Subject: Caged drone for our hire fleet

Hello,

We hire out inspection kit and run drone-ball evenings with the same aircraft. We need a quadcopter in a protective ball, for looking inside tanks, ducts and roof voids. Hirers are mostly beginners and fly it into walls all day. We would take 2,000 a year.

It must be a 40 cm ball, because that is the size for our courts, and must pass a 450 mm manhole. Ready to fly without a camera it may weigh 1.35 kg. It should lift a 100 g camera at the nose and give 34 N of static thrust in all.

We keep our present battery packs: four-cell lithium polymer, 14.8 V, 2,200 mAh, 36 x 78 x 42 mm, 230 g, with an XT60 plug. One pack should give 7 minutes of hover, so about 270 W. Pilots use 2.4 GHz transmitters.

It should take a 3 m/s knock against a wall from any side, and a 1 m fall on concrete, and fly on. When the ball does break, our counter staff must mend it in 20 minutes with hand tools, without throwing most of it away. In an unlit tank the pilot must see it, and tell its tail, from 20 m. Sites are dry and dusty, 0 to 40 °C. It needs CE marking for radio and EMC.

Your works cost should stay under 220 euros without pack and transmitter. I understand you are a general product maker with machining, sheet metal, casting, printing, plastics and electronics assembly in reach, and the usual catalogue suppliers.

Regards,
Marta Lindqvist
Fleet purchasing

# The design

## What a day of hire does to it

I size for 1.2 kg. A 3 m/s knock then carries ½ × 1.2 × 3² = 5.4 J. A 1 m fall carries 1.2 × 9.81 × 1 = 11.8 J. Thrust is only 8.5 N a rotor, so knocks and falls size the structure. The 20-minute repair asks for a shell in small, equal, replaceable pieces.

## Fitting rotors, frame and shell into 40 cm

| Choice | Taken | Alternative | Why it loses |
|---|---|---|---|
| Frame in ball | Fixed; the whole ball tilts | Ball turning freely on two gimbal rings | Rings taking 24 mm of radius cut blade reach from 171 to 147 mm and propellers from 130 to 110 mm. Hover power rises by 130/110 to about 320 W, and 7 minutes becomes 6 |
| Shell | Twelve equal pentagon modules, 30 joints | Two moulded halves | One broken strut scraps half the shell |
| | | 60 hubs and 90 rods | 180 joints to make and mend |
| Frame | Short metal plate, moulded extensions | One plate out to the shell | The blank grows from 177 to about 270 mm square, 2.3 times the sheet |

The last row is decided by the cost aim. So is aluminium 7075-T6 for the plate: carbon laminate would save about 45 g, but the mass limit does not need it unless a stronger shell and ring use up what is left.

Motors stand on a 150 mm square, which leaves 20 mm between neighbouring 130 mm propellers. Blade tips reach 171 mm from the ball's axis and stay at least 17 mm from the shell's inside. Towards the middle they pass 41 mm from the axis; the largest board's corner is at 32 mm.

## A shell meant to bend and come back

The pattern has 60 nodes and 90 struts of 81.5 mm. A strut is 8 mm wide and 5.2 mm deep. Polycarbonate alone is too soft at that size, so each of the 60 pentagon sides holds a 3 mm carbon rod. The rod's stiffness is 130,000 × 3.98 = 517,000 N mm², against 2,300 × 94 = 216,000 for a plain plastic section. Each leg holds two 2 mm rods.

Legs of neighbouring modules butt at mid-strut. A splice lies underneath with its own rod across the butt, one screw into each leg, and clear tape round the joint. An outside knock presses the butt shut and pulls on the splice.

## Four arms, five places to hold

Standing on a pentagon, the ball has five level struts at one height, about 33 mm under its centre. The frame has four arms. A ring between them settles the mismatch: 371 mm outside, 9 x 6 mm, in four equal arcs. Each arc has holes for all five possible clamp places, so one mould serves.

Five clamps grip the level struts through silicone liners. A shoulder on each clamp passes a level knock into the ring's rim, not into its screws. Extensions carry the load on to the plate. Each ring joint has two keys and three M3 screws.

## Thrust, torque and current

All four rotors are direct drives. At 1.2 kg each carries 2.9 N in hover; full thrust of 34 N is 2.9 times the weight. A 1,960 rpm/V motor gives 4.9 mN m per ampere. A full burst of 90 A is 22.5 A a motor, or 0.11 N m, against 0.10 rated and 0.19 peak. Full thrust is therefore for bursts. Hover takes 270/14.8 = 18 A in all.

Two 684 ball bearings carry each shaft. Thrust bends a 13 x 4 mm arm by 8.5 × 75 / 34.7 = 18 MPa.

A 100 g camera strapped to the front stop, with its own middle about 60 mm ahead of centre, asks about 0.44 N more from each front rotor and 0.05 N more from each rear one.

## How each piece is made

Two thousand balls need 24,000 modules and 60,000 splices, which pays for steel moulds. The plate needs no more than a drilling jig.

| Piece | Material | Process | What it asks of the shape |
|---|---|---|---|
| Cage module | PC | Injection moulded over 15 rods; the white one is then pad printed | Draft; openings for cradles and pins that hold the rods |
| Leg splice | PC | Injection moulded over one rod | Same |
| Ring arc, arm extension | PA6-GF30 | Injection moulded | Draft, ribs at joints |
| Centre plate | Aluminium 7075-T6 | Laser cut, drilled, anodised | Flat, filleted inner corners |
| Clamp half | PC, translucent | Injection moulded | One shape for top and bottom |
| Clamp liner | Silicone | Compression moulded | Opens over the strut |
| Light hoop | PA6 | Injection moulded | Slides form the strip's channel |
| Battery stop | PA6-GF30 | Injection moulded | Open truss |
| Grip pad | EPDM | Die cut | Flat |
| Boards | FR4 | Reflowed; the light board's two through-hole sockets are soldered afterwards | 30.5 mm hole pattern in the three stacked ones |

Bought: motors, three-blade propellers, carbon rods, receiver, LED strip, connectors, straps and screws. A ready receiver saves designing a radio.

## Power, wires and light

The pack hangs under the plate between two stops 80 mm apart, held by a strap. Its plug goes in from below, clear of the blades. The connector is rated 60 A, and 120 A peak, against bursts of 90 A. The flight current has no fuse, since an open one would drop the ball; the flight controller limits current instead, to 120 A at any time and 60 A over ten seconds.

The speed controller lies lowest in the stack, then the flight controller, both on soft grommets, then the light board. Three phase wires run along each arm in a sleeve. Strip and aerial wires are tied to the plate and taped under one arm; lamp wires are taped along the ring.

A hoop under the extensions carries 43 LEDs. Each clamp holds a red lamp. One module, upper rear, is white and marks the tail.

## Building and mending

The airframe is built and wired on the bench: plate, extensions with motors, ring, hoop, boards. Six modules form the lower shell. The frame is lowered in and clamped to the level struts, and the other six close the ball.

To change a module, staff cut five tapes, undo its five screws from inside and draw it out along its own axis. On five of the twelve both halves of a clamp must come off too. The pack goes in through a hexagon about 130 mm across.

## Check against the brief

| Target | Verdict |
|---|---|
| 40 cm ball, 450 mm manhole | Met: about 400 mm over the struts, within 407 mm over the clamps |
| 1.35 kg | Met by estimate as drawn, but still to be weighed with the guard and the stronger ring, extensions and legs: shell 390, ring, extensions and clamps 156, plate and stops 114, motors and propellers 157, boards 45, lights 42, pack and straps 245, fixings 50; about 1,200 g. My own aim of 1,050 g is thus missed |
| 100 g camera | Met if the rated thrust is reached: 34 N against 12.8 N |
| 34 N thrust | To be tested |
| 7 min hover, 270 W | Missed in use: 32.6 Wh / 270 W = 7.2 min, but that empties the pack; with a reserve for landing, plan on 6, or about 5 if the guard and the stronger ring, extensions and legs take all the mass that is left. Seven would take 270 × 6/7 = 231 W, and I see no cheap way there: would 5 to 6 do for the buyer? |
| Pack, 2.4 GHz | Pack met: 78 mm long between stops 80 mm apart, and an XT60 to match. The receiver works at 2.4 GHz, but must also speak the transmitters' protocol: which one is it? |
| 3 m/s knock, any side | Missed square on a clamp: ring and extensions reach an estimated 180 MPa, all that moist glass-filled nylon bears in bending. Elsewhere missed by estimate, and still to be tested: the legs' roots pass PC's yield of 62 MPa from about 2 m/s. They must be thickened, by how much is to be worked out for the fall |
| 1 m fall | Missed square on a clamp: at 4.4 m/s the ring would reach an estimated 265 MPa. Elsewhere missed by estimate too, since the legs' roots yield from about 2 m/s. Flat, the ring is still to be tested: 140 MPa in the plain ring, and about 185, again too much, if the peak falls at a clamp's screw hole |
| 20-minute repair | To be tested |
| Seen at 20 m | To be tested |
| Dust, 0 to 40 °C | To be tested: windings are open, and the speed controller relies on propeller air, so no full-current bench runs |
| CE | To be tested |
| 220 euros | Not costed, so not shown; the short aluminium plate and shared moulds serve it, but the whole ball, with its 210 carbon rods, must be priced before release |

Other weak spots: a post that meets a single leg is harder on the shell than a wall, so the thicker legs must be sized for that too. A stub longer than about 16 mm can reach the blades through a hexagon. So can a hand: black print on the white module's struts and the hirer's instructions say to disarm and let the blades stop before anyone takes hold of it or reaches in. That print isn't in the model yet, and a warning stops neither stub nor hand: a guard across hexagons and pentagons, such as thin cords that unhook where the pack goes in, has to be worked out for mass and airflow before release. A deeper ring would help falls, at about 15 g more; with 265 MPa against 180 that cannot wait for the drop test, and ring and extensions need a stronger section, still to be worked out.

The model below doesn't have the guard or the stronger ring, extensions and legs yet. Before release, ring, extensions and legs must be sized, together with the guard, within the 1,350 - 1,200 = 150 g left, for knocks and falls of up to 1,350/1,200 = 1.13 times the energy, and a ball knocked and dropped. All 150 g would cut hover from 6 to about 5 minutes, so thrust and hover time must be measured after that, and the buyer must answer on the measured time.

design.py (build123d, millimetres) builds the pieces and their assembly, and ends with product, the parts list, where each made piece names the folder of its shop programs. Its other words: bodies: what moves as one, the first standing still; joins: how the copies of a body hold; joints: a tree, each at 0 in the pose drawn; cables: drawn only; order: each copy with the way it comes from, and how far; show: about six seconds of the product at work; yearly: how many are made in a year; spec: the ratings, loads, sizes and flows of such a product; drives: what moves each axis; tools: tool points with their payload; balances: it walks, flies, swims or balances. Part 1 of 3:

FILE: design.py
import functools
import math

from build123d import *


DRAFT, LEAD_IN = 1, 0.4
ON_BASE = (Align.CENTER, Align.CENTER, Align.MIN)
HANGING = (Align.CENTER, Align.CENTER, Align.MAX)
X, Y, Z = Vector(1, 0, 0), Vector(0, 1, 0), Vector(0, 0, 1)
FLIP = Rot(180, 0, 0)


def sin(angle):
    return math.sin(math.radians(angle))


def cos(angle):
    return math.cos(math.radians(angle))


def tan(angle):
    return sin(angle) / cos(angle)


def turned(point, angle):
    return Vector(point).rotate(Axis.Z, angle)


# Cage: twelve pentagon modules whose legs meet in a football pattern of equal struts
CORNER_R = 202  # to the corners of the pattern; the rounded nodes make the ball 400 across
SIDES = 5
SECTOR = 360 / SIDES
MODULE_TILT = math.degrees(math.atan(2))  # between the axes of two neighbouring modules
LEG_SLOPE = MODULE_TILT / 2
HEXAGON_SLOPE = math.degrees(math.atan(tan(LEG_SLOPE) / cos(SECTOR / 2)))
STRUT_LENGTH = 4 * CORNER_R / math.sqrt(58 + 18 * math.sqrt(5))
NODE_R = STRUT_LENGTH / 2 / sin(SECTOR / 2)
APOTHEM = NODE_R * cos(SECTOR / 2)
CREST_HEIGHT = math.sqrt(CORNER_R**2 - NODE_R**2)
STRUT_DEPTH = 5.2  # from the crest to the flat inner face
STRUT_IN, STRUT_OUT = 5.2, 2.8  # from the crest to the pentagon's and the hexagon's rim
LEG_WIDTH = 8
CROWN, CROWN_RISE = 2.1, 0.1  # half the width of a strut's crown, and its height over the crest
FLANK, SIDE_DRAFT = 0.6, 2  # share of a strut's height over which its sides are upright
FLARE, RIM_BLEND, CROWN_BLEND = 22, 13.5, 8  # from a node's centre along its struts
ROD_D, ROD_LENGTH, ROD_IN, ROD_Z, ROD_SLOT_WIDTH = 3, 74, 1.5, 1.95, 2.6  # a strut's rod runs on into both nodes
JOINT_ROD_D, LEG_ROD_LENGTH, SPLICE_ROD_LENGTH = 2, 36, 38  # two in each leg, and one from eye to eye in each splice
LEG_ROD_END, LEG_ROD_PITCH, LEG_ROD_Z = 3.5, 4.4, 0.7  # from the butt and the valley; they pass groove and screw on both sides
SPLICE_ROD_Z, ROD_COVER = -1.5, 0.4
ROD_CRADLE, LEG_PIN, SPLICE_PIN = (2.4, 1.2), (1.2, 1.2), (1.4, 1.8)  # the mould's steel that holds these rods; splice and wrap cover its marks
LEG_CRADLES, LEG_PINS, SPLICE_CRADLES, SPLICE_PINS = (7, 16), (12,), (-12, 12), (-8, 8)  # from the butt
BRIDGE, BRIDGE_PITCH = (4.4, 2, 0.9), 11.5
PIN_HOLE, PIN_PITCH = (3.2, 1.4), 29
CELL_FLATS, CELL_RIB, CELL_DEPTH = 3.2, 1.3, 1
CELLS = [(-1, 0), (0, 0), (1, 0), (2, 0), (-1.5, 1), (-0.5, 1), (0.5, 1), (-2, 2), (-1, 2)]  # along and across the leg
GROOVE_LENGTH, GROOVE_WIDTH, GROOVE_DEPTH = 20.8, 1.7, 2.1  # under a leg, for the splice's spine
BOSS_AT, BOSS_DROP, BOSS_WIDTH, BOSS_ROUND = 23, 2.3, 4.2, 1  # under a leg, in the splice's eye
BOSS_LENGTH, BOSS_GUSSET, BOSS_PILOT = 6, 1.5, (1.7, 5.5)
GATE_FLAT = 1  # a leg's lower tip is cut level so far above its valley, and the module is gated there
SPLICE_LENGTH, SPLICE_WIDTH, SPLICE_BULGE, SPLICE_PLAY = 56.5, 7, 1.7, 0.15  # under the wrap
EYE_LENGTH, EYE_WIDTH, EYE_RIM, EYE_DROP, EYE_ROUND, EYE_TAPER = 10, 8.8, 1.75, 5.2, 1.2, 12
EYE_FLOOR, EYE_SLOT = 1.1, 2.5  # the screw's head lies sunk in the eye
WRAP_LENGTH, WRAP_THICK = 36, 0.25
CENTRE_Z = CREST_HEIGHT + CROWN_RISE

# Ring, and the five lamp clamps that hold it to the level struts
RING_DROP, RING_R, RING_WIDTH, RING_HEIGHT = 33.2, 185.5, 9, 6
RING_END_WIDTH, RING_END_ANGLE, RING_END_TAPER = 12, 12, 1.5
RIB_WIDTH, RIB_INSET, RIB_TAPER = 2.6, 0.2, 10  # ribs deepen a joint beside its screws
ARC_RIB, HEAD_RIB = (1.6, 5.8), (2.4, 5)  # on the arcs' ends and under the extension's head: height, and angle from the butt
BUTT_GAP_ANGLE, JOINT_SCREW_ANGLE = 0.02, 3.6
KEY_SIZE, KEY_TAPER, KEY_PLAY = (8, 3.2, 1.2), 10, 0.1  # between a joint's screws, where an arc's end bends least
CLAMP_WIDTH, CLAMP_HEIGHT, CLAMP_SPLIT, CLAMP_ROUND, CLAMP_BACK_ROUND = 17, 16, 0.2, 3, 0.6
CLAMP_BACK_R, CLAMP_FRONT_R, CLAMP_TAB, CLAMP_SCREW_PITCH = 185, 199.4, 1.6, 10.4
CLAMP_POCKET = (3.98, 2.6)  # an ISO 10511 M2 nut is pressed in, the screw's head turns in it
# A six-sided peg, whose corners crush, holds each half to the ring until its screws are in
CLAMP_PEG = (2.26, 2.8)  # across the corners, and long; it takes a third hole between each pair in the ring
SHOULDER_PLAY = 0.05  # a clamp's shoulder bears on the ring's rim
CHANNEL_BACK_R, CHANNEL_FRONT_R, CHANNEL_HEIGHT, CHANNEL_CHAMFER = 187.1, 195, 10.3, 2.3
LINER_LENGTH, LINER_SQUEEZE = 6, 0.2  # a fifth of its wall over and under the strut
LAMP_BOARD, LAMP_PLAY, LAMP_ROOM, LAMP_LEDGE = (14, 7, 0.8), 0.2, 2.4, 0.8
LAMP_CORNER, LAMP_PAD_PITCH, LAMP_PAD_Y = 0.5, 1.4, 2.2
WIRE_SLOT_WIDTH, WIRE_SLOT_HEIGHT, WIRE_SLOT_FLOOR = 3.8, 5.6, 4.2
RING_TAPE_ANGLES, RING_TAPE_ROOM = (90, 28, 5, -28, -62, -118, -152), 2.2  # they keep the lamp wires from the blades
RING_Z = CENTRE_Z - RING_DROP
RING_MID_R, RING_END_R = RING_R - RING_WIDTH / 2, RING_R - RING_END_WIDTH / 2
CLAMP_HOLE_ANGLE = math.degrees(math.asin(CLAMP_SCREW_PITCH / 2 / RING_MID_R))
CLAMP_ANGLES = [-90 + SECTOR * k for k in range(SIDES)]

# Frame
MOTOR_PITCH = 150
MOTOR_R = MOTOR_PITCH / math.sqrt(2)
ARM_ANGLES = (-45, -135, 135, 45)  # the nose points to -y
ROTORS = ("front left", "front right", "rear right", "rear left")
BLADE_ANGLES = (80, 10, 85, 90)
PLATE_THICK, ARM_WIDTH, PAD_D, PLATE_FILLET = 4, 13, 27, 3
HUB_SIZE, HUB_WINDOW, SPINE_WIDTH, NOSE_END, TAIL_END = (54, 44), (20, 22), 38, 47, 67
LEAD_WINDOW = (17, 9)  # over the battery socket
CAPACITOR_EAR = (14, 14)  # half of it stands out of the tail's side, for the capacitor to lie on
STRAP_SLOT = (22, 3)
EXTENSION_THICK, EXTENSION_WIDTH, CUP_D, HEAD_LENGTH = 5, 12, 31.5, 33
EXTENSION_ROOT, EXTENSION_FLARE, HEAD_FILLET = 20, 39, 8  # it widens toward the motor and into its head
CUP_DEPTH, CUP_PLAY = 1, 0.3
SCREW_SEAT_D, SCREW_SEAT_HEIGHT = 7, 0.5  # under each motor screw's head, so that its tip stays inside the motor's base
PEG_D, PEG_HEIGHT, PEG_PITCH = 3.1, 3, 20  # two pegs set an extension in line with its arm
NUT_POCKET = (5.42, 2.6)  # an ISO 10511 M3 nut is pressed in
M2_HOLE, M3_HOLE, SHAFT_HOLE = 2.2, 3.2, 7
SUNK_HEAD_D = 6.72  # ISO 10642 M3, flush over the battery
PILOT_2_2, PILOT_2_9 = 1.8, 2.4  # for thread-forming screws
EXTENSION_Z = RING_Z - RING_HEIGHT / 2 - EXTENSION_THICK
PLATE_Z = EXTENSION_Z + EXTENSION_THICK - CUP_DEPTH
DECK_Z = PLATE_Z + PLATE_THICK
SLEEVE_FROM, SLEEVE_TO, SLEEVE_SIZE, SLEEVE_WALL = 45, 88, (7, 3.6), 0.5
TAPE_WIDTH, TAPE_THICK = 8, 0.3
LOOM_ARM = ARM_ANGLES[2]  # the strip's wires and the aerial's lead run out under the rear right arm
LOOM_SIZE, TIE_AT, TIE_HOLE_PITCH = (4.6, 1.1), (32, -13.5), 9  # the tie's place is along and across that arm
LEAD_TAPE_R, LEAD_TAPE_WIDTH, EXTENSION_TAPE_R, LAMP_FEED_SIZE = 72, 19, 150, (1.8, 0.9)

# Light hoop and strip
HOOP_SIZE, HOOP_CORNER, HOOP_HEIGHT, HOOP_WALL, HOOP_FLANGE, HOOP_LIP = 210, 65, 13.6, 2, 1.8, 1.2
HOOP_SCREW_R, LUG_WIDTH, HOOP_HOLE = 128, 8, 2.4
STRIP_WIDTH, STRIP_THICK, STRIP_GAP, LED_COUNT, LED_SIZE = 10, 0.4, 6, 43, (5, 5, 1.4)

# Motor 2207: 4 x M3 on a bolt circle of 16, sold as 16 x 16 for the distances between opposite holes; shaft M5, bearings 684
BELL_D, SEAT_Z, SEAT_D, STUD_D, STUD_LENGTH = 27.9, 19.2, 11, 5, 13
BASE_D, BASE_THICK, BASE_NOTCH_D, MOTOR_HOLES, TUBE_D, TUBE_TOP = 24, 4, 9, 16, 10.6, 15.4
BEARING_BORE, BEARING_D, BEARING_WIDTH, RACE_THICK, SHIELD_THICK, BALLS = 4, 9, 4, 0.7, 0.2, 7
BEARING_Z = (1.5, TUBE_TOP - BEARING_WIDTH)
STATOR_D, STATOR_STACK, STATOR_Z, YOKE_D, STATOR_TEETH, STATOR_TOOTH, TOOTH_TIP, SLOT_GAP = 22, 7, 6.6, 13, 12, 1.9, 0.8, 1.2
COIL_THICK, COIL_OVERHANG = 0.8, 1.3
MAGNETS, MAGNET_THICK, MAGNET_WIDTH, AIR_GAP = 14, 1.2, 3.8, 0.25
SKIRT_Z, CAP_Z, CAP_THICK, BELL_WINDOWS, BELL_WINDOW_D = 4.6, 14.4, 2, 6, 5.6
KEEPER_D, KEEPER_THICK, KEEPER_SHANK = 5.4, 1.2, (2.5, 4)
SKIRT_BORE = STATOR_D + 2 * (AIR_GAP + MAGNET_THICK)

# Propeller 5.1 x 4.3 inch (130 x 110), three blades
PROP_HUB_D, PROP_HUB_HEIGHT, HUB_DRAFT, PROP_BORE, BLADES, BLADE_EDGE = 13, 6.5, 3, 5.1, 3, 0.7
HUB_POCKET = (50, 1.4, 4)  # degrees, width, depth
BLADE_ROWS = [  # radius; leading edge's y and z; trailing edge's y and z; thickness
    (4.5, 3, 1.5, -3, -1.5, 2.4), (12, 4.3, 2.3, -4.4, -2.6, 2.1), (19.5, 6, 2.7, -5.8, -3.9, 1.8),
    (27, 7.2, 2.7, -6.7, -4.6, 1.6), (34.5, 7.5, 2.7, -7, -4.2, 1.5), (42, 7.1, 2.6, -7, -3.3, 1.4),
    (49.5, 6, 2.4, -6.9, -2.2, 1.3), (56, 4.4, 2, -6.7, -1.4, 1.2), (61, 2, 1.4, -6.4, -1, 1.1), (64.7, -2.5, 0.3, -6, -0.6, 1)]

# Board stack on the 30.5 mm pattern
STACK_PITCH, GROMMET_HOLE, BOARD_THICK, BOARD_CORNER = 30.5, 4, 1.6, 3
ESC_SIZE, FC_SIZE, LIGHT_SIZE = (46, 48), (38, 38), (38, 38)
GROMMET_D, GROMMET_BORE, GROMMET_FOOT, GROMMET_HEIGHT = 6.4, 3, 2, 8
RECEIVER_SIZE, RECEIVER_AT, FOAM_THICK, RECEIVER_PAD_PITCH = (11, 18, 3), (-11, -2), 1, 2.2
FC_PAD_EDGE, ESC_PAD_EDGE, FEED_PADS = 17.4, 22.3, (10.2, 12.4)  # solder pads for thin wires
# Side-entry JST connectors: the socket's size, the plug's, and how deep it goes in; their keys are left off
HARNESS_JST, HARNESS_WAYS = ((10, 4.2, 2.9), (8.6, 5, 1.9), 3), 8  # SH, 1 mm pitch
RECEIVER_JST, RECEIVER_PITCH = ((6, 4.2, 2.9), (4.6, 5, 1.9), 3), 1  # SH, 4 ways
FEED_JST, FEED_PITCH = ((9.9, 7.6, 4.8), (8.6, 6.9, 3.6), 4.9), 2  # PH, 4 ways
STRIP_JST, STRIP_PITCH = ((9.9, 11.5, 6.1), (8.3, 7.5, 4.1), 5.2), 2.5  # XH, 3 ways
PLUG_GRIP = 0.04
ESC_SOCKET_Y, FC_SOCKET_Y, RECEIVER_SOCKET_X, FEED_SOCKET_X, STRIP_SOCKET_X = -21.1, -16.1, -16.1, 6, -6
PHASE_PAD_X, PHASE_PAD_Y, BATTERY_PAD = 21, (2, 5.9, 9.8), (4.6, 21)
CAPACITOR_D, CAPACITOR_LENGTH, CAPACITOR_AT, CAPACITOR_PADS = 10, 16, (22, 40), (17.1, 14.9)
XT60_SIZE, XT60_KEY, XT60_WALL, XT60_DEPTH, XT60_PITCH, XT60_PIN, XT60_CUP = (15.6, 16, 8.2), 2.6, 1, 7, 7.2, 3.5, (4.4, 4)  # XT60
XT60_FLANGE, XT60_HOLES, XT60_Y = (34, 16, 2.5), 25, 58  # XT60E-M, hung under the tail on two standoffs
CUP_SLEEVE_BORE, CUP_SLEEVE_WALL, CUP_SLEEVE_ANGLE, LEAD_BEND = 4.44, 0.5, 30, 12  # shrunk over a solder cup and its lead's bend
HEXAGON_STANDOFF_M = 3  # thread, major diameter
HEXAGON_STANDOFF_L = 20  # length
HEXAGON_STANDOFF_AF = 5.5  # width across flats
HEXAGON_STANDOFF_DEPTH = 10  # thread depth from each end; half of L where it runs right through
TIE_WIDTH, TIE_THICK, TIE_HEAD = 2.5, 1, (4.7, 5, 3.6)
AERIAL_D, AERIAL_LENGTH, AERIAL_X = 2.6, 32, -22
PHASE_D, LEAD_D = 1.6, 4  # 20 and 12 AWG silicone wire
STRIP_WIRE_D, THIN_D, COAX_D, CAPACITOR_LEAD_D = 1, 0.8, 1.1, 1.4  # 24 and 28 AWG thin-wall wire, the aerial's lead, 22 AWG silicone wire
M3_NUT_HEIGHT = 2.4
ESC_Z = DECK_Z + M3_NUT_HEIGHT + GROMMET_FOOT
FC_Z = ESC_Z + GROMMET_HEIGHT
LIGHT_Z = DECK_Z + M3_NUT_HEIGHT + 2 * GROMMET_HEIGHT
ESC_TOP, FC_TOP, LIGHT_TOP = (z + BOARD_THICK for z in (ESC_Z, FC_Z, LIGHT_Z))
XT60_MOUTH_Z = PLATE_Z - HEXAGON_STANDOFF_L - XT60_FLANGE[2]
CUP_Z, LEAD_Z = XT60_MOUTH_Z + XT60_SIZE[1], ESC_TOP + LEAD_D / 2
# Where each wire meets its plug, and the net that it reaches on the board.
# The receiver's pads are ground, 5 V, transmit, receive: its transmit goes to the processor's receive, and its receive to the processor's transmit
RECEIVER_WAYS = [(RECEIVER_AT[1] + (k - 1.5) * RECEIVER_PITCH, net) for k, net in enumerate(("GND", "+5V", "UART4_RX", "UART4_TX"))]
FEED_WAYS = [(FEED_SOCKET_X + (k - 1.5) * FEED_PITCH, net) for k, net in enumerate(("LIGHT", "BEEP", "VBAT", "GND"))]
STRIP_WAYS = [(STRIP_SOCKET_X + (k - 1) * STRIP_PITCH, net) for k, net in enumerate(("GND", "DATA", "+5V"))]

# Battery and straps
BATTERY_SIZE, BATTERY_ROUND, BATTERY_PLAY, BALANCE_PLUG = (36, 78, 42), 3, 2, (15, 4, 8)
GRIP_PAD, GRIP_PAD_CORNER, GRIP_PAD_Y = (35, 44, 2), 1.5, 4
STOP_SIZE, STOP_WALL = (36, 32, 7), 2
STOP_RAIL, STOP_SCREW_PITCH, STOP_HOLE_DEPTH = 11.5, 28, 10
STRAP_WIDTH, STRAP_THICK = 20, 1.2
STRAP_LAP = 10  # up each side of the battery
BUCKLE_SIZE, BUCKLE_WIRE = (24, 8), 1.6
SPARE_Y, SPARE_SLOT_X, SPARE_SIDE = -28.5, 7, 19
SPARE_TAILS = [  # x, y and drop under the plate along the open strap's two ends
    [(-26, 0, 6), (-30, -1, 22), (-31, -3, 45), (-35, -6, 75), (-39, -9, 105), (-41, -11, 130)],
    [(25, 0, 7), (26, -1, 26), (18, -3, 55), (-3, -7, 77), (-17, -12, 98), (-26, -15, 117), (-32, -16, 133)]]
SPARE_TWISTED, SPARE_SECTIONS = (0.45, 0.75), 22
BATTERY_TOP = PLATE_Z - GRIP_PAD[2]
STRAP_SLOT_X = (BATTERY_SIZE[0] + STRAP_SLOT[1]) / 2
STOPS = [Pos(0, -BATTERY_SIZE[1] / 2, 0), Pos(0, BATTERY_SIZE[1] / 2 + BATTERY_PLAY, 0) * Rot(0, 0, 180)]

CREST = Vector(NODE_R, 0, STRUT_DEPTH)
VALLEY = Vector(NODE_R, 0, 0)
LEG_WAY = Vector(cos(LEG_SLOPE), 0, -sin(LEG_SLOPE))
LEG_OUT = Vector(sin(LEG_SLOPE), 0, cos(LEG_SLOPE))
STRUT_WAY, STRUT_SIDE = turned(Y, SECTOR / 2), turned(X, SECTOR / 2)
LEG_END = Plane(CREST + LEG_WAY * STRUT_LENGTH / 2 - LEG_OUT * STRUT_DEPTH * cos(LEG_SLOPE), LEG_WAY, LEG_OUT)
LEG_RIM_DROP = LEG_WIDTH / 2 * tan(SECTOR / 2) * sin(LEG_SLOPE)
LEG_FLOOR = Plane.XY.offset(LEG_END.origin.Z + GATE_FLAT)
SECTORS = [Rot(0, 0, SECTOR * k) for k in range(SIDES)]
STRUT_MIDDLES = [sector * Rot(0, 0, SECTOR / 2) * Pos(APOTHEM, 0, 0) for sector in SECTORS]
BOSS_END = Pos(-BOSS_AT, 0, -BOSS_DROP) * Rot(0, -LEG_SLOPE, 0)  # from a leg's end; a boss stands along its module's axis
SPLICE_SCREWS = [Rot(0, 0, turn) * BOSS_END * Pos(0, 0, -EYE_FLOOR) * Rot(0, 180, 0) for turn in (0, 180)]
ROD_PLACE = Pos(-ROD_IN, 0, ROD_Z) * Rot(90, 0, 0) * Rot(0, 0, -90)
LEG_ROD_LINES = [LEG_END.location * Pos(0, side * LEG_ROD_PITCH / 2, LEG_ROD_Z) for side in (1, -1)]
LEG_RODS = [line * Pos(-LEG_ROD_END - LEG_ROD_LENGTH / 2, 0, 0) * Rot(0, 90, 0) for line in LEG_ROD_LINES]
SPLICE_ROD = Pos(0, 0, SPLICE_ROD_Z) * Rot(0, 90, 0)


def flank(crown_way, rim):
    """Control points of half a strut's section at the node: crest, crown, shoulder and rim."""
    rise = FLANK * (CREST.Z + CROWN * crown_way.Z - rim.Z)
    lean = Vector(crown_way.X, crown_way.Y).normalized() * rise * tan(SIDE_DRAFT)
    return [CREST, CREST + crown_way * CROWN, rim + Z * rise - lean, rim]


def flipped(points):
    return [Vector(p.X, -p.Y, p.Z) for p in points]


ACROSS_STRUT = STRUT_SIDE * cos(HEXAGON_SLOPE / 2) - Z * sin(HEXAGON_SLOPE / 2)
INNER_FLANK = flank(-ACROSS_STRUT, VALLEY - STRUT_SIDE * STRUT_IN)
OUTER_FLANK = flank(ACROSS_STRUT, VALLEY + (STRUT_SIDE - Z * tan(HEXAGON_SLOPE)) * STRUT_OUT)
LEG_FLANK = flank(Y, VALLEY + Y * LEG_WIDTH / 2 - Z * LEG_RIM_DROP / cos(LEG_SLOPE))
LEG_TIP = [p + LEG_WAY * (LEG_END.origin - p).dot(LEG_WAY) for p in LEG_FLANK]


def flat_face(curves, corners):
    """A flat face bounded by Bezier curves and a run of straight edges."""
    return Face(Wire([*[Edge.make_bezier(*points) for points in curves], *Wire.make_polygon(corners, close=False).edges()]))


def strut_section():
    inner, outer = ([p + STRUT_WAY * FLARE for p in side] for side in (INNER_FLANK, OUTER_FLANK))
    return flat_face([inner, outer], [inner[-1], VALLEY + STRUT_WAY * FLARE, outer[-1]])


def node_skin():
    """A node with its leg: three round struts flare into one smooth dome over flat inner faces."""
    def along(side, way, crown, rim):
        return [p + way * run for p, run in zip(side, (crown, crown, rim, rim))]

    def mitre(a, b):
        return [top] + [(p + q) / 2 for p, q in zip(a[1:], b[1:])]

    sides = ((INNER_FLANK, STRUT_WAY), (OUTER_FLANK, STRUT_WAY), (LEG_FLANK, LEG_WAY))
    starts = [along(*side, FLARE, FLARE) for side in sides]
    blends = [along(*side, CROWN_BLEND, RIM_BLEND) for side in sides]
    top = (blends[0][0] + flipped(blends[0])[0] + blends[2][0]) / 3
    mitres = [mitre(blends[0], flipped(blends[0])), *[mitre(blends[1], blends[2])] * 2]
    patches = [*map(list, zip(starts, blends, mitres)), [starts[2], LEG_TIP]]
    rims = [[row[-1] for row in patch] for patch in patches]
    neck = VALLEY + STRUT_WAY * FLARE
    half = [*map(Face.make_bezier_surface, patches), strut_section(),
            flat_face(rims[1:], [LEG_TIP[-1], LEG_END.origin, VALLEY, neck, rims[1][0]])]
    flat = flat_face([rims[0], flipped(rims[0])], [rims[0][0], neck, VALLEY, *flipped([neck, rims[0][0]])])
    end = flat_face([LEG_TIP, flipped(LEG_TIP)], [LEG_TIP[-1], LEG_END.origin, flipped(LEG_TIP)[-1]])
    return Solid(Shell([flat, end, *half, *[face.mirror(Plane.XZ) for face in half]])).fix()


def strut_skin():
    with BuildPart() as strut:
        extrude(strut_section(), STRUT_LENGTH - 2 * FLARE, dir=STRUT_WAY)
    return strut.part


def pentagon_of(node, strut):
    """Five nodes and the struts between them, face to face."""
    first, *others = [sector * piece.solid() for sector in SECTORS for piece in (node, strut)]
    return first.fuse(*others, glue=True)


def under_faces(depth=0):
    """All that lies under a module's inner faces, with these moved outward by depth."""
    top = NODE_R + depth * tan(HEXAGON_SLOPE / 2) / cos(SECTOR / 2)
    with BuildPart() as frustum:
        with BuildSketch(Plane.XY.offset(depth - STRUT_LENGTH * tan(LEG_SLOPE))):
            RegularPolygon(top + STRUT_LENGTH, SIDES)
        extrude(amount=STRUT_LENGTH * tan(LEG_SLOPE), taper=90 - HEXAGON_SLOPE)
    return frustum.part


def leg_groove():
    """Under a leg, for the spine that keeps it in line with the next; the butt is at x = 0, the node toward -x."""
    with BuildPart() as groove:
        with BuildSketch(Plane.XY.offset(-GROOVE_DEPTH / 2)), Locations((LEAD_IN, 0)):
            Rectangle(GROOVE_LENGTH + LEAD_IN, GROOVE_WIDTH, align=(Align.MAX, Align.CENTER))
        extrude(amount=1.5 * GROOVE_DEPTH, taper=SIDE_DRAFT)
    return groove.part


def screw_boss(play=0):
    """A boss with a gusset toward the butt, from its end face at z = 0; with play, the socket that takes it. Its far side slants
    to the leg: it leads the boss into the splice's eye, draws the butt shut over the mouldings' scatter of 0.1, and takes the pull."""
    near, far = BOSS_WIDTH / 2 + play, -BOSS_WIDTH / 2
    with BuildPart() as boss:
        with BuildSketch(Plane.XZ):
            Polygon((far, 0), (near, 0), (near + BOSS_GUSSET * tan(LEG_SLOPE + DRAFT), BOSS_GUSSET),
                    (far - BOSS_LENGTH * tan(DRAFT), BOSS_LENGTH), align=None)
        extrude(amount=near, both=True)
        draft(boss.faces().filter_by(Axis.Y), Plane.XY, -SIDE_DRAFT)
        levels = boss.edges().group_by(Axis.Z)
        fillet(levels[1] + levels[3], BOSS_ROUND)
    return boss.part


def boss_pilot():
    with BuildPart() as pilot:
        Cylinder(BOSS_PILOT[0] / 2, BOSS_PILOT[1], align=ON_BASE)
        Cone(M2_HOLE / 2, BOSS_PILOT[0] / 2, LEAD_IN, align=ON_BASE)
    return pilot.part


def node_pockets():
    """Honeycomb cells under a node, whose floors leave a skin on the rods, and the groove under its leg."""
    pitch = CELL_FLATS + CELL_RIB
    spots = {(NODE_R + i * pitch, side * j * pitch * sin(60)) for i, j in CELLS for side in (1, -1)}
    with BuildPart() as pockets:
        with BuildSketch(Plane.XY.offset(STRUT_DEPTH - FLARE)), Locations(*sorted(spots)):
            RegularPolygon(CELL_FLATS / 2 + FLARE * tan(DRAFT), 6, major_radius=False, rotation=30)
        extrude(amount=FLARE, taper=DRAFT)
        add(under_faces(CELL_DEPTH), mode=Mode.INTERSECT)
        with Locations(STRUT_MIDDLES[0] * ROD_PLACE, STRUT_MIDDLES[-1] * ROD_PLACE):
            Cylinder(ROD_D / 2 + ROD_COVER, ROD_LENGTH + 2 * ROD_COVER, mode=Mode.SUBTRACT)
        with Locations(*LEG_RODS):
            Cylinder(JOINT_ROD_D / 2 + ROD_COVER, LEG_ROD_LENGTH + 2 * ROD_COVER, mode=Mode.SUBTRACT)
        add(LEG_END.location * leg_groove())
    return pockets.part


def rod_slots():
    """Four slots under a rod, where the mould cradles it."""
    with BuildPart() as slots:
        with BuildSketch(Plane.XY.offset(-BRIDGE[2])), Locations((-ROD_IN, 0)), GridLocations(0, BRIDGE_PITCH, 1, 4):
            Rectangle(ROD_SLOT_WIDTH, BRIDGE_PITCH - BRIDGE[1])
        extrude(amount=BRIDGE[2] + ROD_Z)
    return slots.part


def rod_pins():
    """Two holes over a rod, where the mould holds it down."""
    with BuildPart() as pins:
        with BuildSketch(Plane.XY.offset(ROD_Z)), Locations((-ROD_IN, 0)), GridLocations(0, PIN_PITCH, 1, 2):
            SlotOverall(*PIN_HOLE, rotation=90)
        extrude(amount=STRUT_DEPTH, taper=-DRAFT)
    return pins.part


def rod_bridges():
    with BuildPart() as bridges:
        with Locations((-(STRUT_IN - BRIDGE[0]) / 2 - BRIDGE[0] / 2, 0, 0)), GridLocations(0, BRIDGE_PITCH, 1, 3):
            Box(*BRIDGE, align=HANGING)
    return bridges.part


def make_strut_rod():
    with BuildPart() as rod:
        Cylinder(ROD_D / 2, ROD_LENGTH)
    return rod.part


def make_leg_rod():
    with BuildPart() as rod:
        Cylinder(JOINT_ROD_D / 2, LEG_ROD_LENGTH)
    return rod.part


def make_splice_rod():
    with BuildPart() as rod:
        Cylinder(JOINT_ROD_D / 2, SPLICE_ROD_LENGTH)
    return rod.part


def rod_holders(points, way, size):
    """Blades of the mould that meet a leg's or a splice's rod at these points of its axis, from above (way 1) or from below (-1)."""
    with BuildPart() as holders:
        for point in points:
            with BuildSketch(Plane(point)):
                RectangleRounded(*size, LEAD_IN)
            extrude(amount=way * STRUT_DEPTH, taper=-DRAFT)
    return holders.part


def leg_cradles():
    return rod_holders([(line * Pos(-back, 0, 0)).position for line in LEG_ROD_LINES for back in LEG_CRADLES], -1, ROD_CRADLE)


def leg_pins():
    return rod_holders([(line * Pos(-back, 0, 0)).position for line in LEG_ROD_LINES for back in LEG_PINS], 1, LEG_PIN)


@functools.cache
def make_cage_module():
    """Moulded over fifteen carbon rods, which meet in the nodes: one in each strut and two in each leg."""
    with BuildPart() as rod_room:
        add([rod_slots(), rod_pins(), ROD_PLACE * make_strut_rod()])
    with BuildPart() as node:
        add(node_skin())
        add(node_pockets(), mode=Mode.SUBTRACT)
        with Locations(LEG_END.location * BOSS_END):
            add(screw_boss())
            add(boss_pilot(), mode=Mode.SUBTRACT)
        add([leg_cradles(), leg_pins(), *[place * make_leg_rod() for place in LEG_RODS]], mode=Mode.SUBTRACT)
        with Locations(STRUT_MIDDLES[0], STRUT_MIDDLES[-1]):
            add(rod_room.part, mode=Mode.SUBTRACT)
    with BuildPart() as strut:
        add(strut_skin())
        with Locations(STRUT_MIDDLES[0]):
            add(rod_bridges())
            add(rod_room.part, mode=Mode.SUBTRACT)
    with BuildPart() as module:
        add(pentagon_of(node.part, strut.part))
        split(bisect_by=LEG_FLOOR)
    return module.part


def joint_section(with_leg):
    """The splice's round back under the valley of two legs, or under their whole section."""
    tip = [(p.Y, LEG_END.to_local_coords(p).Z) for p in LEG_TIP]
    other = [(-y, z) for y, z in tip]
    with BuildSketch() as section:
        with BuildLine():
            ThreePointArc(tip[-1], (0, -LEG_RIM_DROP - SPLICE_BULGE), other[-1])
            if with_leg:
                Bezier(*tip)
                Bezier(*other)
            else:
                Polyline(tip[-1], (0, 0), other[-1])
        make_face()
    return section.sketch


def splice_cradles():
    return rod_holders([(x, 0, SPLICE_ROD_Z) for x in SPLICE_CRADLES], -1, ROD_CRADLE)


def splice_pins():
    return rod_holders([(x, 0, SPLICE_ROD_Z) for x in SPLICE_PINS], 1, SPLICE_PIN)


def make_leg_splice():
    """Moulded over a carbon rod that bridges the butt. It lies in the valley of two butted legs, its spine in their grooves. An eye at each end
    is screwed down over a leg's boss, so that a knock from outside presses the butt shut and pulls on the splice's whole section."""
    with BuildPart() as eye:
        with BuildSketch(Plane.YZ):
            Polygon(*[(side * LEG_WIDTH / 2 * EYE_RIM / LEG_RIM_DROP, -EYE_RIM) for side in (-1, 1)], (0, 0), align=None)
        extrude(amount=-SPLICE_LENGTH)
        with BuildSketch(Plane.XY.offset(-EYE_RIM)) as plan, Locations(((EYE_LENGTH - SPLICE_LENGTH) / 2, 0)):
            RectangleRounded(EYE_LENGTH, EYE_WIDTH, EYE_ROUND)
        extrude(amount=LEG_WIDTH, mode=Mode.INTERSECT)
        extrude(plan.sketch, EYE_RIM - EYE_DROP, taper=EYE_TAPER)
        split(bisect_by=Plane((-SPLICE_LENGTH / 2, 0, -EYE_RIM), z_dir=(cos(LEG_SLOPE), 0, sin(LEG_SLOPE))))
    with BuildPart() as splice:
        extrude(Plane.YZ * joint_section(False), BOSS_AT, dir=-X)
        Box(SPLICE_LENGTH, SPLICE_WIDTH, LEG_WIDTH, mode=Mode.INTERSECT)
        add(eye.part)
        with BuildSketch(Plane.XY.offset(-GROOVE_DEPTH / 2)):
            Rectangle(2 * (GROOVE_LENGTH - LEAD_IN), GROOVE_WIDTH - 2 * SPLICE_PLAY)
        extrude(amount=1.5 * GROOVE_DEPTH - SPLICE_PLAY, taper=SIDE_DRAFT)
        chamfer(splice.edges().group_by(Axis.Z)[-1], LEAD_IN)
        add([BOSS_END * screw_boss(SPLICE_PLAY), SPLICE_SCREWS[0] * screw_boss()], mode=Mode.SUBTRACT)
        with BuildSketch(), Locations((EYE_FLOOR / 2 * sin(LEG_SLOPE) - BOSS_AT, 0)):
            SlotOverall(EYE_SLOT, M2_HOLE)
        extrude(amount=-EYE_DROP, mode=Mode.SUBTRACT)
        mirror(about=Plane.YZ)
        add([splice_cradles(), splice_pins(), SPLICE_ROD * make_splice_rod()], mode=Mode.SUBTRACT)
    return splice.part


def make_joint_wrap():
    section = joint_section(True)
    with BuildPart() as wrap:
        with BuildSketch(Plane.YZ):
            add(section)
            offset(amount=WRAP_THICK)
            add(section, mode=Mode.SUBTRACT)
        extrude(amount=WRAP_LENGTH / 2, both=True)
    return wrap.part


def arc_band(outer, inner, start, end):
    """A part of a ring about the origin, between two angles."""
    with BuildSketch() as band:
        with BuildLine():
            a, b = (CenterArc((0, 0), r, start, end - start) for r in (outer, inner))
            Line(a @ 0, b @ 0)
            Line(a @ 1, b @ 1)
        make_face()
    return band.sketch


def arc_slot(radius, width, start, end):
    with BuildSketch() as slot:
        SlotArc(Edge.make_circle(radius, start_angle=start % 360, end_angle=end % 360), width)
    return slot.sketch


def joint_keys(angles, play=0):
    """The keys on an extension's head, or with play their sockets; about the ball's axis, on z = 0."""
    length, width, height = KEY_SIZE
    with BuildPart() as keys:
        with BuildSketch(), Locations(*[Rot(0, 0, angle) * Pos(RING_END_R, 0, 0) for angle in angles]):
            SlotOverall(length + 2 * play, width + 2 * play)
        extrude(amount=height + 2 * play, taper=KEY_TAPER)
    return keys.part


def rib_plan(start, end):
    """Two ribs along the edges of a joint, between two angles about the ball's axis."""
    with BuildSketch() as ribs:
        for outer in (RING_R - RIB_INSET, RING_R - RING_END_WIDTH + RIB_INSET + RIB_WIDTH):
            add(arc_band(outer, outer - RIB_WIDTH, start, end))
    return ribs.sketch


def make_ring_arc():
    """A solid quarter of the ring. Its ends drop onto the keys of two extensions, and butt under the joint's middle screw.
    Four arms meet five clamps, so each arc has holes for all five places of a clamp."""
    narrow, wide, neck, end = RING_R - RING_WIDTH, RING_R - RING_END_WIDTH, 45 - RING_END_ANGLE, 45 - BUTT_GAP_ANGLE
    with BuildPart() as arc:
        with BuildSketch():
            with BuildLine():
                rim = CenterArc((0, 0), RING_R, -end, 2 * end)
                first = CenterArc((0, 0), wide, -end, end - neck)
                middle = CenterArc((0, 0), narrow, RING_END_TAPER - neck, 2 * (neck - RING_END_TAPER))
                last = CenterArc((0, 0), wide, neck, end - neck)
                for a, b in ((rim @ 0, first @ 0), (first @ 1, middle @ 0), (middle @ 1, last @ 0), (last @ 1, rim @ 1)):
                    Line(a, b)
            make_face()
        extrude(amount=RING_HEIGHT / 2, both=True, taper=DRAFT)
        with BuildSketch(Plane.XY.offset(RING_HEIGHT / 2)):
            add(rib_plan(45 - ARC_RIB[1], 45 - math.degrees(RIB_INSET / wide)))
            mirror(about=Plane.XZ)
        extrude(amount=ARC_RIB[0], dir=Z, taper=RIB_TAPER)
        with Locations((0, 0, -RING_HEIGHT / 2)):
            add(joint_keys([side * (45 - JOINT_SCREW_ANGLE / 2) for side in (1, -1)], KEY_PLAY), mode=Mode.SUBTRACT)
        clamp_places = [(k - 2) * 90 / SIDES + side * CLAMP_HOLE_ANGLE for k in range(SIDES) for side in (1, 0, -1)]
        with Locations(*[turned(X * RING_MID_R, angle) for angle in clamp_places]):
            Hole(M2_HOLE / 2)
        with Locations(*[turned(X * RING_END_R, side * (45 - back)) for side in (1, -1) for back in (0, JOINT_SCREW_ANGLE)]):
            Hole(M3_HOLE / 2)
    return arc.part


CLAMP_TOP = RING_HEIGHT / 2 + CLAMP_TAB
CLAMP_TAB_TOP = CLAMP_TOP + CLAMP_POCKET[1]
CLAMP_SCREWS = [Pos(turned(X * RING_MID_R, side * CLAMP_HOLE_ANGLE)) for side in (1, -1)]


def clamp_outside():
    """The outer shape of a clamp's half; x is the distance from the ball's axis, z = 0 the ring's middle."""
    seat, top, heel, joint = RING_HEIGHT / 2, CLAMP_HEIGHT / 2, RING_R - RING_WIDTH, CLAMP_SPLIT / 2
    lean = (top - seat) * tan(SIDE_DRAFT)
    with BuildPart() as block:
        with BuildSketch(Plane.XZ) as side:
            Polygon((heel, seat), (CLAMP_BACK_R, seat), (CLAMP_BACK_R, joint), (CLAMP_FRONT_R, joint),
                    (CLAMP_FRONT_R, seat), (CLAMP_FRONT_R - lean, top), (CLAMP_BACK_R + lean, top),
                    (CLAMP_BACK_R, CLAMP_TAB_TOP), (heel + (CLAMP_TAB_TOP - seat) * tan(DRAFT), CLAMP_TAB_TOP), align=None)
            fillet(side.vertices().group_by(Axis.Y)[-1].sort_by(Axis.X)[-1], CLAMP_ROUND)
            fillet(side.vertices().group_by(Axis.Y)[-1].sort_by(Axis.X)[0], CLAMP_BACK_ROUND)
        extrude(amount=CLAMP_WIDTH, both=True)
        with BuildSketch(Plane.YZ):
            half = [(CLAMP_WIDTH / 2, 0), (CLAMP_WIDTH / 2, seat), (CLAMP_WIDTH / 2 - 2 * lean, 2 * top - seat)]
            Polygon(*half, *[(-y, z) for y, z in half[::-1]], align=None)
        extrude(amount=2 * RING_R, mode=Mode.INTERSECT)
        with BuildSketch(Plane.XZ):
            rim = RING_R + SHOULDER_PLAY
            Polygon((heel, 0), (rim + LEAD_IN / 2, 0), (rim, 2 * LEAD_IN), (rim, seat), (heel, seat), align=None)
        revolve(axis=Axis.Z, mode=Mode.SUBTRACT)
    return block.part


def clamp_room():
    """The strut's channel, the lamp board's pocket and the way for its wires."""
    top, length, height, thick = CHANNEL_HEIGHT / 2, *[size + 2 * LAMP_PLAY for size in LAMP_BOARD]
    with BuildPart() as room:
        with BuildSketch(Plane.XZ):
            Polygon((CHANNEL_BACK_R - LEAD_IN, 0), (CHANNEL_FRONT_R, 0), (CHANNEL_FRONT_R, top - CHANNEL_CHAMFER),
                    (CHANNEL_FRONT_R - CHANNEL_CHAMFER, top), (CHANNEL_BACK_R, top), (CHANNEL_BACK_R, top / 2), align=None)
        extrude(amount=CLAMP_WIDTH / 2, both=True)
        for depth, width in ((thick, length), (LAMP_ROOM, length - 2 * LAMP_LEDGE)):
            with BuildSketch(), Locations((CHANNEL_FRONT_R + (depth - CHANNEL_CHAMFER) / 2, 0)):
                Rectangle(depth + CHANNEL_CHAMFER, width)
            extrude(amount=height / 2, taper=DRAFT / 2)
        end = CHANNEL_FRONT_R + LAMP_ROOM - LAMP_LEDGE
        with BuildSketch(Plane.XZ):
            Polygon((CLAMP_BACK_R - LEAD_IN, 0), (end, 0), (end - LAMP_PLAY, WIRE_SLOT_HEIGHT - 1), (end - 1, WIRE_SLOT_HEIGHT),
                    (CLAMP_BACK_R, WIRE_SLOT_HEIGHT), align=None)
        extrude(amount=WIRE_SLOT_WIDTH / 2, both=True)
    return room.part


def make_clamp_half():
    """Its tab is screwed to the ring, and its shoulder takes a level knock into the ring's rim."""
    with BuildPart() as half:
        add(clamp_outside())
        add(clamp_room(), mode=Mode.SUBTRACT)
        with Locations((CLAMP_BACK_R, 0, WIRE_SLOT_FLOOR)):
            Box(RING_WIDTH, WIRE_SLOT_WIDTH, CLAMP_TAB_TOP - WIRE_SLOT_FLOOR, align=(Align.MAX, Align.CENTER, Align.MIN), mode=Mode.SUBTRACT)
        with BuildSketch(Plane.XY.offset(RING_HEIGHT / 2)), Locations((RING_MID_R, 0)):
            RegularPolygon(CLAMP_PEG[0] / 2, 6)
        extrude(amount=-CLAMP_PEG[1])
        chamfer(half.edges(Select.LAST).group_by(Axis.Z)[0], LEAD_IN)
        with Locations(*CLAMP_SCREWS):
            Cylinder(M2_HOLE / 2, CLAMP_HEIGHT, mode=Mode.SUBTRACT)
        for start, taper in ((0, 0), (CLAMP_POCKET[1] - LEAD_IN, -30)):
            with BuildSketch(Plane.XY.offset(CLAMP_TOP + start)), Locations(*CLAMP_SCREWS):
                RegularPolygon(CLAMP_POCKET[0] / 2, 6, major_radius=False)
            extrude(amount=CLAMP_POCKET[1] - start, taper=taper, mode=Mode.SUBTRACT)
    return half.part


def make_clamp_liner():
    """A cushion sprung over a level strut, two to a clamp; the halves squeeze it as they close on the ring."""
    module = Pos(0, 0, RING_DROP) * Rot(0, 180 - MODULE_TILT, 0) * Pos(0, 0, CREST_HEIGHT - STRUT_DEPTH) * Rot(0, 0, 180 - SECTOR / 2)
    with BuildPart() as liner:
        with Locations((CHANNEL_BACK_R, 0, 0)):
            Box(CHANNEL_FRONT_R - CHANNEL_CHAMFER - CHANNEL_BACK_R, LINER_LENGTH, CHANNEL_HEIGHT + 2 * LINER_SQUEEZE,
                align=(Align.MIN, Align.CENTER, Align.CENTER))
        add(module * strut_skin(), mode=Mode.SUBTRACT)
    return liner.part


MOTOR_SCREWS = [Pos(turned(X * MOTOR_HOLES / 2, 45 + 90 * k)) for k in range(4)]
JOINT_SCREWS = [Rot(0, 0, k * JOINT_SCREW_ANGLE) * Pos(RING_END_R, 0, 0) for k in (-1, 0, 1)]

STACK_SCREWS = [Pos(x * STACK_PITCH / 2, y * STACK_PITCH / 2, 0) for x in (-1, 1) for y in (-1, 1)]
STOP_SCREWS = [stop * Pos(x * STOP_SCREW_PITCH / 2, -STOP_SIZE[2] / 2, 0) for stop in STOPS for x in (-1, 1)]
SOCKET_SCREWS = [Pos(x * XT60_HOLES / 2, XT60_Y, 0) for x in (-1, 1)]
PEGS = [Pos(0, y * PEG_PITCH / 2, 0) for y in (-1, 1)]
WIRE_TIE = Rot(0, 0, LOOM_ARM) * Pos(*TIE_AT, 0) * Rot(0, 0, -90)
STRAP_SLOTS = [(side * x, y) for x, y in ((STRAP_SLOT_X, 0), (SPARE_SLOT_X, SPARE_Y)) for side in (-1, 1)]


def extension_cup():
    """The recess that takes a motor pad of the centre plate."""
    with BuildPart() as cup:
        with BuildSketch(Plane.XY.offset(EXTENSION_THICK - CUP_DEPTH)) as plan:
            Circle(PAD_D / 2 + CUP_PLAY)
            Rectangle(CUP_D, ARM_WIDTH + 2 * PLATE_FILLET, align=(Align.MAX, Align.CENTER))
        extrude(amount=CUP_DEPTH, taper=-SIDE_DRAFT)
        extrude(Pos(0, 0, CUP_DEPTH - LEAD_IN) * plan.sketch, LEAD_IN, taper=-45)
    return cup.part


def make_arm_extension():
    """From a motor's pad out to the ring; the origin is under the motor's axis."""
    shank = [(0, -EXTENSION_ROOT / 2), (EXTENSION_FLARE, -EXTENSION_WIDTH / 2), (RING_END_R - MOTOR_R, -EXTENSION_WIDTH / 2)]
    with BuildPart() as extension:
        with BuildSketch(Plane.XY.offset(EXTENSION_THICK - CUP_DEPTH)) as plan:
            Circle(CUP_D / 2)
            Polygon(*shank, *[(x, -y) for x, y in shank[::-1]], align=None)
            with Locations((-MOTOR_R, 0)):
                add(arc_band(RING_R, RING_R - RING_END_WIDTH, -RING_END_ANGLE, RING_END_ANGLE))
            Rectangle(2 * RING_R, HEAD_LENGTH, mode=Mode.INTERSECT)
            fillet([v for v in plan.vertices() if 0 < v.X and abs(v.Y) < EXTENSION_ROOT / 2], HEAD_FILLET)
        extrude(amount=CUP_DEPTH, taper=DRAFT)
        extrude(plan.sketch, EXTENSION_THICK - CUP_DEPTH, dir=-Z, taper=DRAFT)
        add(extension_cup(), mode=Mode.SUBTRACT)
        with Locations((0, 0, EXTENSION_THICK - CUP_DEPTH)), Locations(*PEGS):
            Cylinder(PEG_D / 2, PEG_HEIGHT, align=ON_BASE)
        chamfer(extension.edges().group_by(Axis.Z)[-1], LEAD_IN)
        with Locations((-MOTOR_R, 0, EXTENSION_THICK)):
            add(joint_keys([side * JOINT_SCREW_ANGLE / 2 for side in (1, -1)]))
        for wider, depth, taper in ((0, NUT_POCKET[1], 0), (LEAD_IN, LEAD_IN, 45)):
            with BuildSketch(), Locations((-MOTOR_R, 0)), Locations(*JOINT_SCREWS):
                RegularPolygon(NUT_POCKET[0] / 2 + wider, 6, major_radius=False, rotation=30)
            extrude(amount=depth, taper=taper, mode=Mode.SUBTRACT)
        extrude(Pos(-MOTOR_R, 0, 0) * rib_plan(-HEAD_RIB[1], HEAD_RIB[1]), HEAD_RIB[0], dir=-Z, taper=RIB_TAPER)
        with BuildSketch(), Locations(*MOTOR_SCREWS):
            Circle(SCREW_SEAT_D / 2)
        extrude(amount=SCREW_SEAT_HEIGHT, dir=-Z, taper=RIB_TAPER)
        with Locations(*MOTOR_SCREWS, *[Pos(-MOTOR_R, 0, 0) * place for place in JOINT_SCREWS]):
            Hole(M3_HOLE / 2)
        Hole(SHAFT_HOLE / 2)
        with Locations((HOOP_SCREW_R - MOTOR_R, 0)):
            Hole(PILOT_2_2 / 2)
    return extension.part


def make_centre_plate():
    arms = [Rot(0, 0, angle) for angle in ARM_ANGLES]
    with BuildPart() as plate:
        with BuildSketch() as plan:
            Rectangle(*HUB_SIZE)
            with Locations((0, -NOSE_END)):
                Rectangle(SPINE_WIDTH, NOSE_END + TAIL_END, align=(Align.CENTER, Align.MIN))
            with Locations((SPINE_WIDTH / 2, CAPACITOR_AT[1] + CAPACITOR_LENGTH)):
                Rectangle(*CAPACITOR_EAR, align=(Align.CENTER, Align.MAX))
            with Locations(*arms):
                Rectangle(MOTOR_R, ARM_WIDTH, align=(Align.MIN, Align.CENTER))
                with Locations((MOTOR_R, 0)):
                    Circle(PAD_D / 2)
            fillet([v for v in plan.vertices() if math.hypot(v.X, v.Y) < MOTOR_R - PAD_D / 4], PLATE_FILLET)
            with Locations(*STRAP_SLOTS):
                SlotOverall(STRAP_SLOT[0] + STRAP_SLOT[1] / 2, STRAP_SLOT[1], rotation=90, mode=Mode.SUBTRACT)
            RectangleRounded(*HUB_WINDOW, 2 * PLATE_FILLET, mode=Mode.SUBTRACT)
            with Locations((0, XT60_Y)):
                SlotOverall(*LEAD_WINDOW, mode=Mode.SUBTRACT)
        extrude(amount=PLATE_THICK)
        with Locations(*arms), Locations((MOTOR_R, 0)):
            Hole(SHAFT_HOLE / 2)
            with Locations(*MOTOR_SCREWS, *PEGS):
                Hole(M3_HOLE / 2)
        with Locations(*STOP_SCREWS, *SOCKET_SCREWS, *[WIRE_TIE * Pos(x * TIE_HOLE_PITCH / 2, 0, 0) for x in (-1, 1)]):
            Hole(M3_HOLE / 2)
        with Locations(*[place * FLIP for place in STACK_SCREWS]):
            CounterSinkHole(M3_HOLE / 2, SUNK_HEAD_D / 2, counter_sink_angle=90)
    return plate.part


def hoop_plan(grow):
    with BuildSketch() as plan:
        RectangleRounded(HOOP_SIZE + 2 * grow, HOOP_SIZE + 2 * grow, HOOP_CORNER + grow)
    return plan.sketch


def make_light_hoop():
    """A channel for the strip, hung under the four extensions; z = 0 is its top."""
    with BuildPart() as hoop:
        extrude(hoop_plan(0), -HOOP_HEIGHT, taper=DRAFT)
        extrude(Pos(0, 0, -HOOP_HEIGHT) * hoop_plan(HOOP_FLANGE), HOOP_LIP)
        with BuildSketch():
            add(hoop_plan(HOOP_FLANGE))
            with PolarLocations(HOOP_SCREW_R - LUG_WIDTH, 4, 45):
                SlotCenterToCenter(2 * LUG_WIDTH, LUG_WIDTH)
        extrude(amount=-HOOP_WALL)
        extrude(hoop_plan(-HOOP_WALL - HOOP_HEIGHT * tan(DRAFT)), -HOOP_HEIGHT, taper=-DRAFT, mode=Mode.SUBTRACT)
        with PolarLocations(HOOP_SCREW_R, 4, 45):
            Hole(HOOP_HOLE / 2)
    return hoop.part


HOOP_CORNER_R = (HOOP_SIZE / 2 - HOOP_CORNER) * math.sqrt(2) + HOOP_CORNER
STRIP_Z = -(HOOP_HEIGHT - HOOP_LIP + HOOP_WALL) / 2


def make_light_strip():
    """WS2812B strip, 60 LEDs a metre, as it lies on the hoop; its ends meet under the rear right arm."""
    with BuildPart() as strip:
        extrude(hoop_plan(STRIP_THICK), -HOOP_HEIGHT, taper=DRAFT)
        extrude(hoop_plan(0), -HOOP_HEIGHT, taper=DRAFT, mode=Mode.SUBTRACT)
        with Locations((0, 0, STRIP_Z)):
            Box(2 * HOOP_SIZE, 2 * HOOP_SIZE, STRIP_WIDTH, mode=Mode.INTERSECT)
        with Locations(Rot(0, 0, LOOM_ARM) * Pos(HOOP_CORNER_R, 0, STRIP_Z)):
            Box(STRIP_GAP, STRIP_GAP, HOOP_HEIGHT, mode=Mode.SUBTRACT)
        path = hoop_plan(STRIP_THICK / 2).wire()
        start = path.param_at_point(turned(X * (HOOP_CORNER_R + STRIP_THICK / 2), LOOM_ARM))
        spots = [(start + (k + 0.5) / LED_COUNT) % 1 for k in range(LED_COUNT)]
        outward = [(path % t).cross(Z) for t in spots]
        with Locations(*[Plane(path @ t + Z * STRIP_Z, Z, way * math.copysign(1, way.dot(path @ t))) for t, way in zip(spots, outward)]):
            Box(*LED_SIZE, align=ON_BASE)
    return strip.part


def make_motor_base():
    with BuildPart() as base:
        with BuildSketch():
            Circle(BASE_D / 2)
            with PolarLocations(BASE_D / 2, 4):
                Circle(BASE_NOTCH_D / 2, mode=Mode.SUBTRACT)
        extrude(amount=BASE_THICK)
        Cylinder(TUBE_D / 2, TUBE_TOP, align=ON_BASE)
        Hole(BEARING_D / 2 - RACE_THICK / 2)
        Cylinder(BEARING_D / 2, BEARING_Z[0] + BEARING_WIDTH, align=ON_BASE, mode=Mode.SUBTRACT)
        with Locations((0, 0, TUBE_TOP)):
            Hole(BEARING_D / 2, BEARING_WIDTH)
        with Locations(*MOTOR_SCREWS):
            Hole(3 / 2)
    return base.part


def make_motor_stator():
    with BuildPart() as stator:
        with BuildSketch(Plane.XY.offset(STATOR_Z)):
            Circle(STATOR_D / 2)
            Circle(STATOR_D / 2 - TOOTH_TIP, mode=Mode.SUBTRACT)
            with PolarLocations(STATOR_D / 2, STATOR_TEETH, 180 / STATOR_TEETH):
                Rectangle(4 * TOOTH_TIP, SLOT_GAP, mode=Mode.SUBTRACT)
            with PolarLocations(0, STATOR_TEETH):
                Rectangle(STATOR_D / 2 - TOOTH_TIP / 2, STATOR_TOOTH, align=(Align.MIN, Align.CENTER))
            Circle(YOKE_D / 2)
            Circle(TUBE_D / 2, mode=Mode.SUBTRACT)
        extrude(amount=STATOR_STACK)
    return stator.part


def make_motor_windings():
    """Twelve coils, and the ring of wire that joins them underneath."""
    inner, outer = YOKE_D / 2 + AIR_GAP / 2, STATOR_D / 2 - TOOTH_TIP - AIR_GAP
    with BuildPart() as coil:
        with BuildSketch(Plane.YZ.offset(inner)), Locations((0, STATOR_Z + STATOR_STACK / 2)):
            RectangleRounded(STATOR_TOOTH + 2 * COIL_THICK, STATOR_STACK + 2 * COIL_OVERHANG, COIL_OVERHANG)
            Rectangle(STATOR_TOOTH, STATOR_STACK, mode=Mode.SUBTRACT)
        extrude(amount=outer - inner)
    with BuildPart() as windings:
        with BuildSketch(Plane.XY.offset(SKIRT_Z)):
            Circle(outer - COIL_THICK)
            Circle(inner + COIL_THICK, mode=Mode.SUBTRACT)
        extrude(amount=COIL_OVERHANG)
        with PolarLocations(0, STATOR_TEETH):
            add(coil.part)
    return windings.part


def make_bearing_outer():
    with BuildPart() as ring:
        Cylinder(BEARING_D / 2, BEARING_WIDTH, align=ON_BASE)
        Hole(BEARING_BORE / 2 + RACE_THICK + SHIELD_THICK)
        with Locations((0, 0, BEARING_WIDTH / 2)):
            Cylinder(BEARING_D / 2 - RACE_THICK, BEARING_WIDTH - 2 * SHIELD_THICK, mode=Mode.SUBTRACT)
    return ring.part


def make_bearing_inner():
    ball = (BEARING_D - BEARING_BORE) / 2 - 2 * RACE_THICK + SHIELD_THICK
    with BuildPart() as ring:
        Cylinder(BEARING_BORE / 2 + RACE_THICK, BEARING_WIDTH, align=ON_BASE)
        with Locations((0, 0, BEARING_WIDTH / 2)), PolarLocations(BEARING_D / 2 - RACE_THICK - ball / 2 - 0.02, BALLS, 180 / BALLS):
            Sphere(ball / 2)
        Hole(BEARING_BORE / 2)
    return ring.part


def make_motor_bell():
    top = SEAT_Z - CAP_THICK / 2
    with BuildPart() as bell:
        with BuildSketch(Plane.XZ):
            Polygon((BEARING_BORE / 2, TUBE_TOP), (KEEPER_D / 2, TUBE_TOP), (KEEPER_D / 2, top - CAP_THICK), (STATOR_D / 2, top - CAP_THICK),
                    (SKIRT_BORE / 2, CAP_Z + CAP_THICK / 2), (SKIRT_BORE / 2, CAP_Z), (BELL_D / 2, CAP_Z), (BELL_D / 2, top - CAP_THICK / 2),
                    (BELL_D / 2 - CAP_THICK / 2, top), (SEAT_D / 2, top), (SEAT_D / 2, SEAT_Z), (BEARING_BORE / 2, SEAT_Z), align=None)
        revolve(axis=Axis.Z)
        with PolarLocations((SEAT_D + SKIRT_BORE) / 4, BELL_WINDOWS, 180 / BELL_WINDOWS):
            Hole(BELL_WINDOW_D / 2)
    return bell.part


def make_motor_magnet_ring():
    with BuildPart() as ring:
        with BuildSketch(Plane.XY.offset(SKIRT_Z)):
            Circle(BELL_D / 2)
            Circle(SKIRT_BORE / 2, mode=Mode.SUBTRACT)
        extrude(amount=CAP_Z - SKIRT_Z)
        with Locations((0, 0, STATOR_Z)), PolarLocations(STATOR_D / 2 + AIR_GAP, MAGNETS):
            Box(MAGNET_THICK + AIR_GAP, MAGNET_WIDTH, STATOR_STACK, align=(Align.MIN, Align.CENTER, Align.MIN))
    return ring.part


def make_motor_shaft():
    with BuildPart() as shaft:
        with Locations((0, 0, BEARING_Z[0])):
            Cylinder(BEARING_BORE / 2, SEAT_Z - BEARING_Z[0], align=ON_BASE)
            Cylinder(KEEPER_SHANK[0] / 2, KEEPER_SHANK[1], align=ON_BASE, mode=Mode.SUBTRACT)
        with Locations((0, 0, SEAT_Z)):
            Cylinder(STUD_D / 2, STUD_LENGTH, align=ON_BASE)
        chamfer(shaft.edges().sort_by(Axis.Z)[-1], 0.5)
    return shaft.part


def make_motor_shaft_screw():
    with BuildPart() as screw:
        with Locations((0, 0, BEARING_Z[0])):
            Cylinder(KEEPER_D / 2, KEEPER_THICK, align=HANGING)
            Cylinder(KEEPER_SHANK[0] / 2, KEEPER_SHANK[1], align=ON_BASE)
    return screw.part


def propeller(hand):
    """hand: 1 turns anticlockwise seen from above, -1 clockwise; z = 0 is the hub's middle."""
    with BuildPart() as blade:
        for radius, lead_y, lead_z, trail_y, trail_z, thick in BLADE_ROWS:
            lead, trail, land = Vector(hand * lead_y, lead_z), Vector(hand * trail_y, trail_z), Y * BLADE_EDGE / 2
            with BuildSketch(Plane.YZ.offset(radius)):
                with BuildLine():
                    Polyline(lead + land, lead - land, trail - land, trail + land)
                    Bezier(trail + land, lead * 0.7 + trail * 0.3 + land + Y * 2 * (thick - BLADE_EDGE), lead + land)
                make_face()
        loft()
    span, width, depth = HUB_POCKET
    with BuildPart() as whole:
        with BuildSketch():
            Circle(PROP_HUB_D / 2)
        extrude(amount=PROP_HUB_HEIGHT / 2, both=True, taper=HUB_DRAFT)
        with PolarLocations(0, BLADES, 0):
            add(blade.part)
        with BuildSketch():
            Circle(PROP_BORE / 2)
        extrude(amount=PROP_HUB_HEIGHT / 2, both=True, taper=-DRAFT, mode=Mode.SUBTRACT)
        chamfer(whole.edges(Select.LAST).filter_by(GeomType.CIRCLE).sort_by(Axis.Z)[0], LEAD_IN)
        with BuildSketch(Plane.XY.offset(-PROP_HUB_HEIGHT / 2)), PolarLocations(0, BLADES, 180 / BLADES):
            add(arc_slot((PROP_HUB_D + PROP_BORE) / 4, width, -span / 2, span / 2))
        extrude(amount=depth, dir=Z, taper=SIDE_DRAFT, mode=Mode.SUBTRACT)
    return whole.part


def make_propeller_cw():
    return propeller(-1)


def make_propeller_ccw():
    return propeller(1)


def stack_board(size, hole=GROMMET_HOLE):
    with BuildPart() as board:
        with BuildSketch():
            RectangleRounded(*size, BOARD_CORNER)
        extrude(amount=BOARD_THICK)
        with Locations(*STACK_SCREWS):
            Hole(hole / 2)
    return board.part


def make_speed_controller():
    return stack_board(ESC_SIZE)


def make_flight_controller():
    return stack_board(FC_SIZE)


def make_light_board():
    """The stack's top deck: both faces stand in free air and spread its converter's heat."""
    return stack_board(LIGHT_SIZE, M3_HOLE)


def flat_piece(size, corner):
    with BuildPart() as piece:
        with BuildSketch():
            RectangleRounded(*size[:2], corner)
        extrude(amount=size[2])
    return piece.part


def make_lamp_board():
    return flat_piece(LAMP_BOARD, LAMP_CORNER)
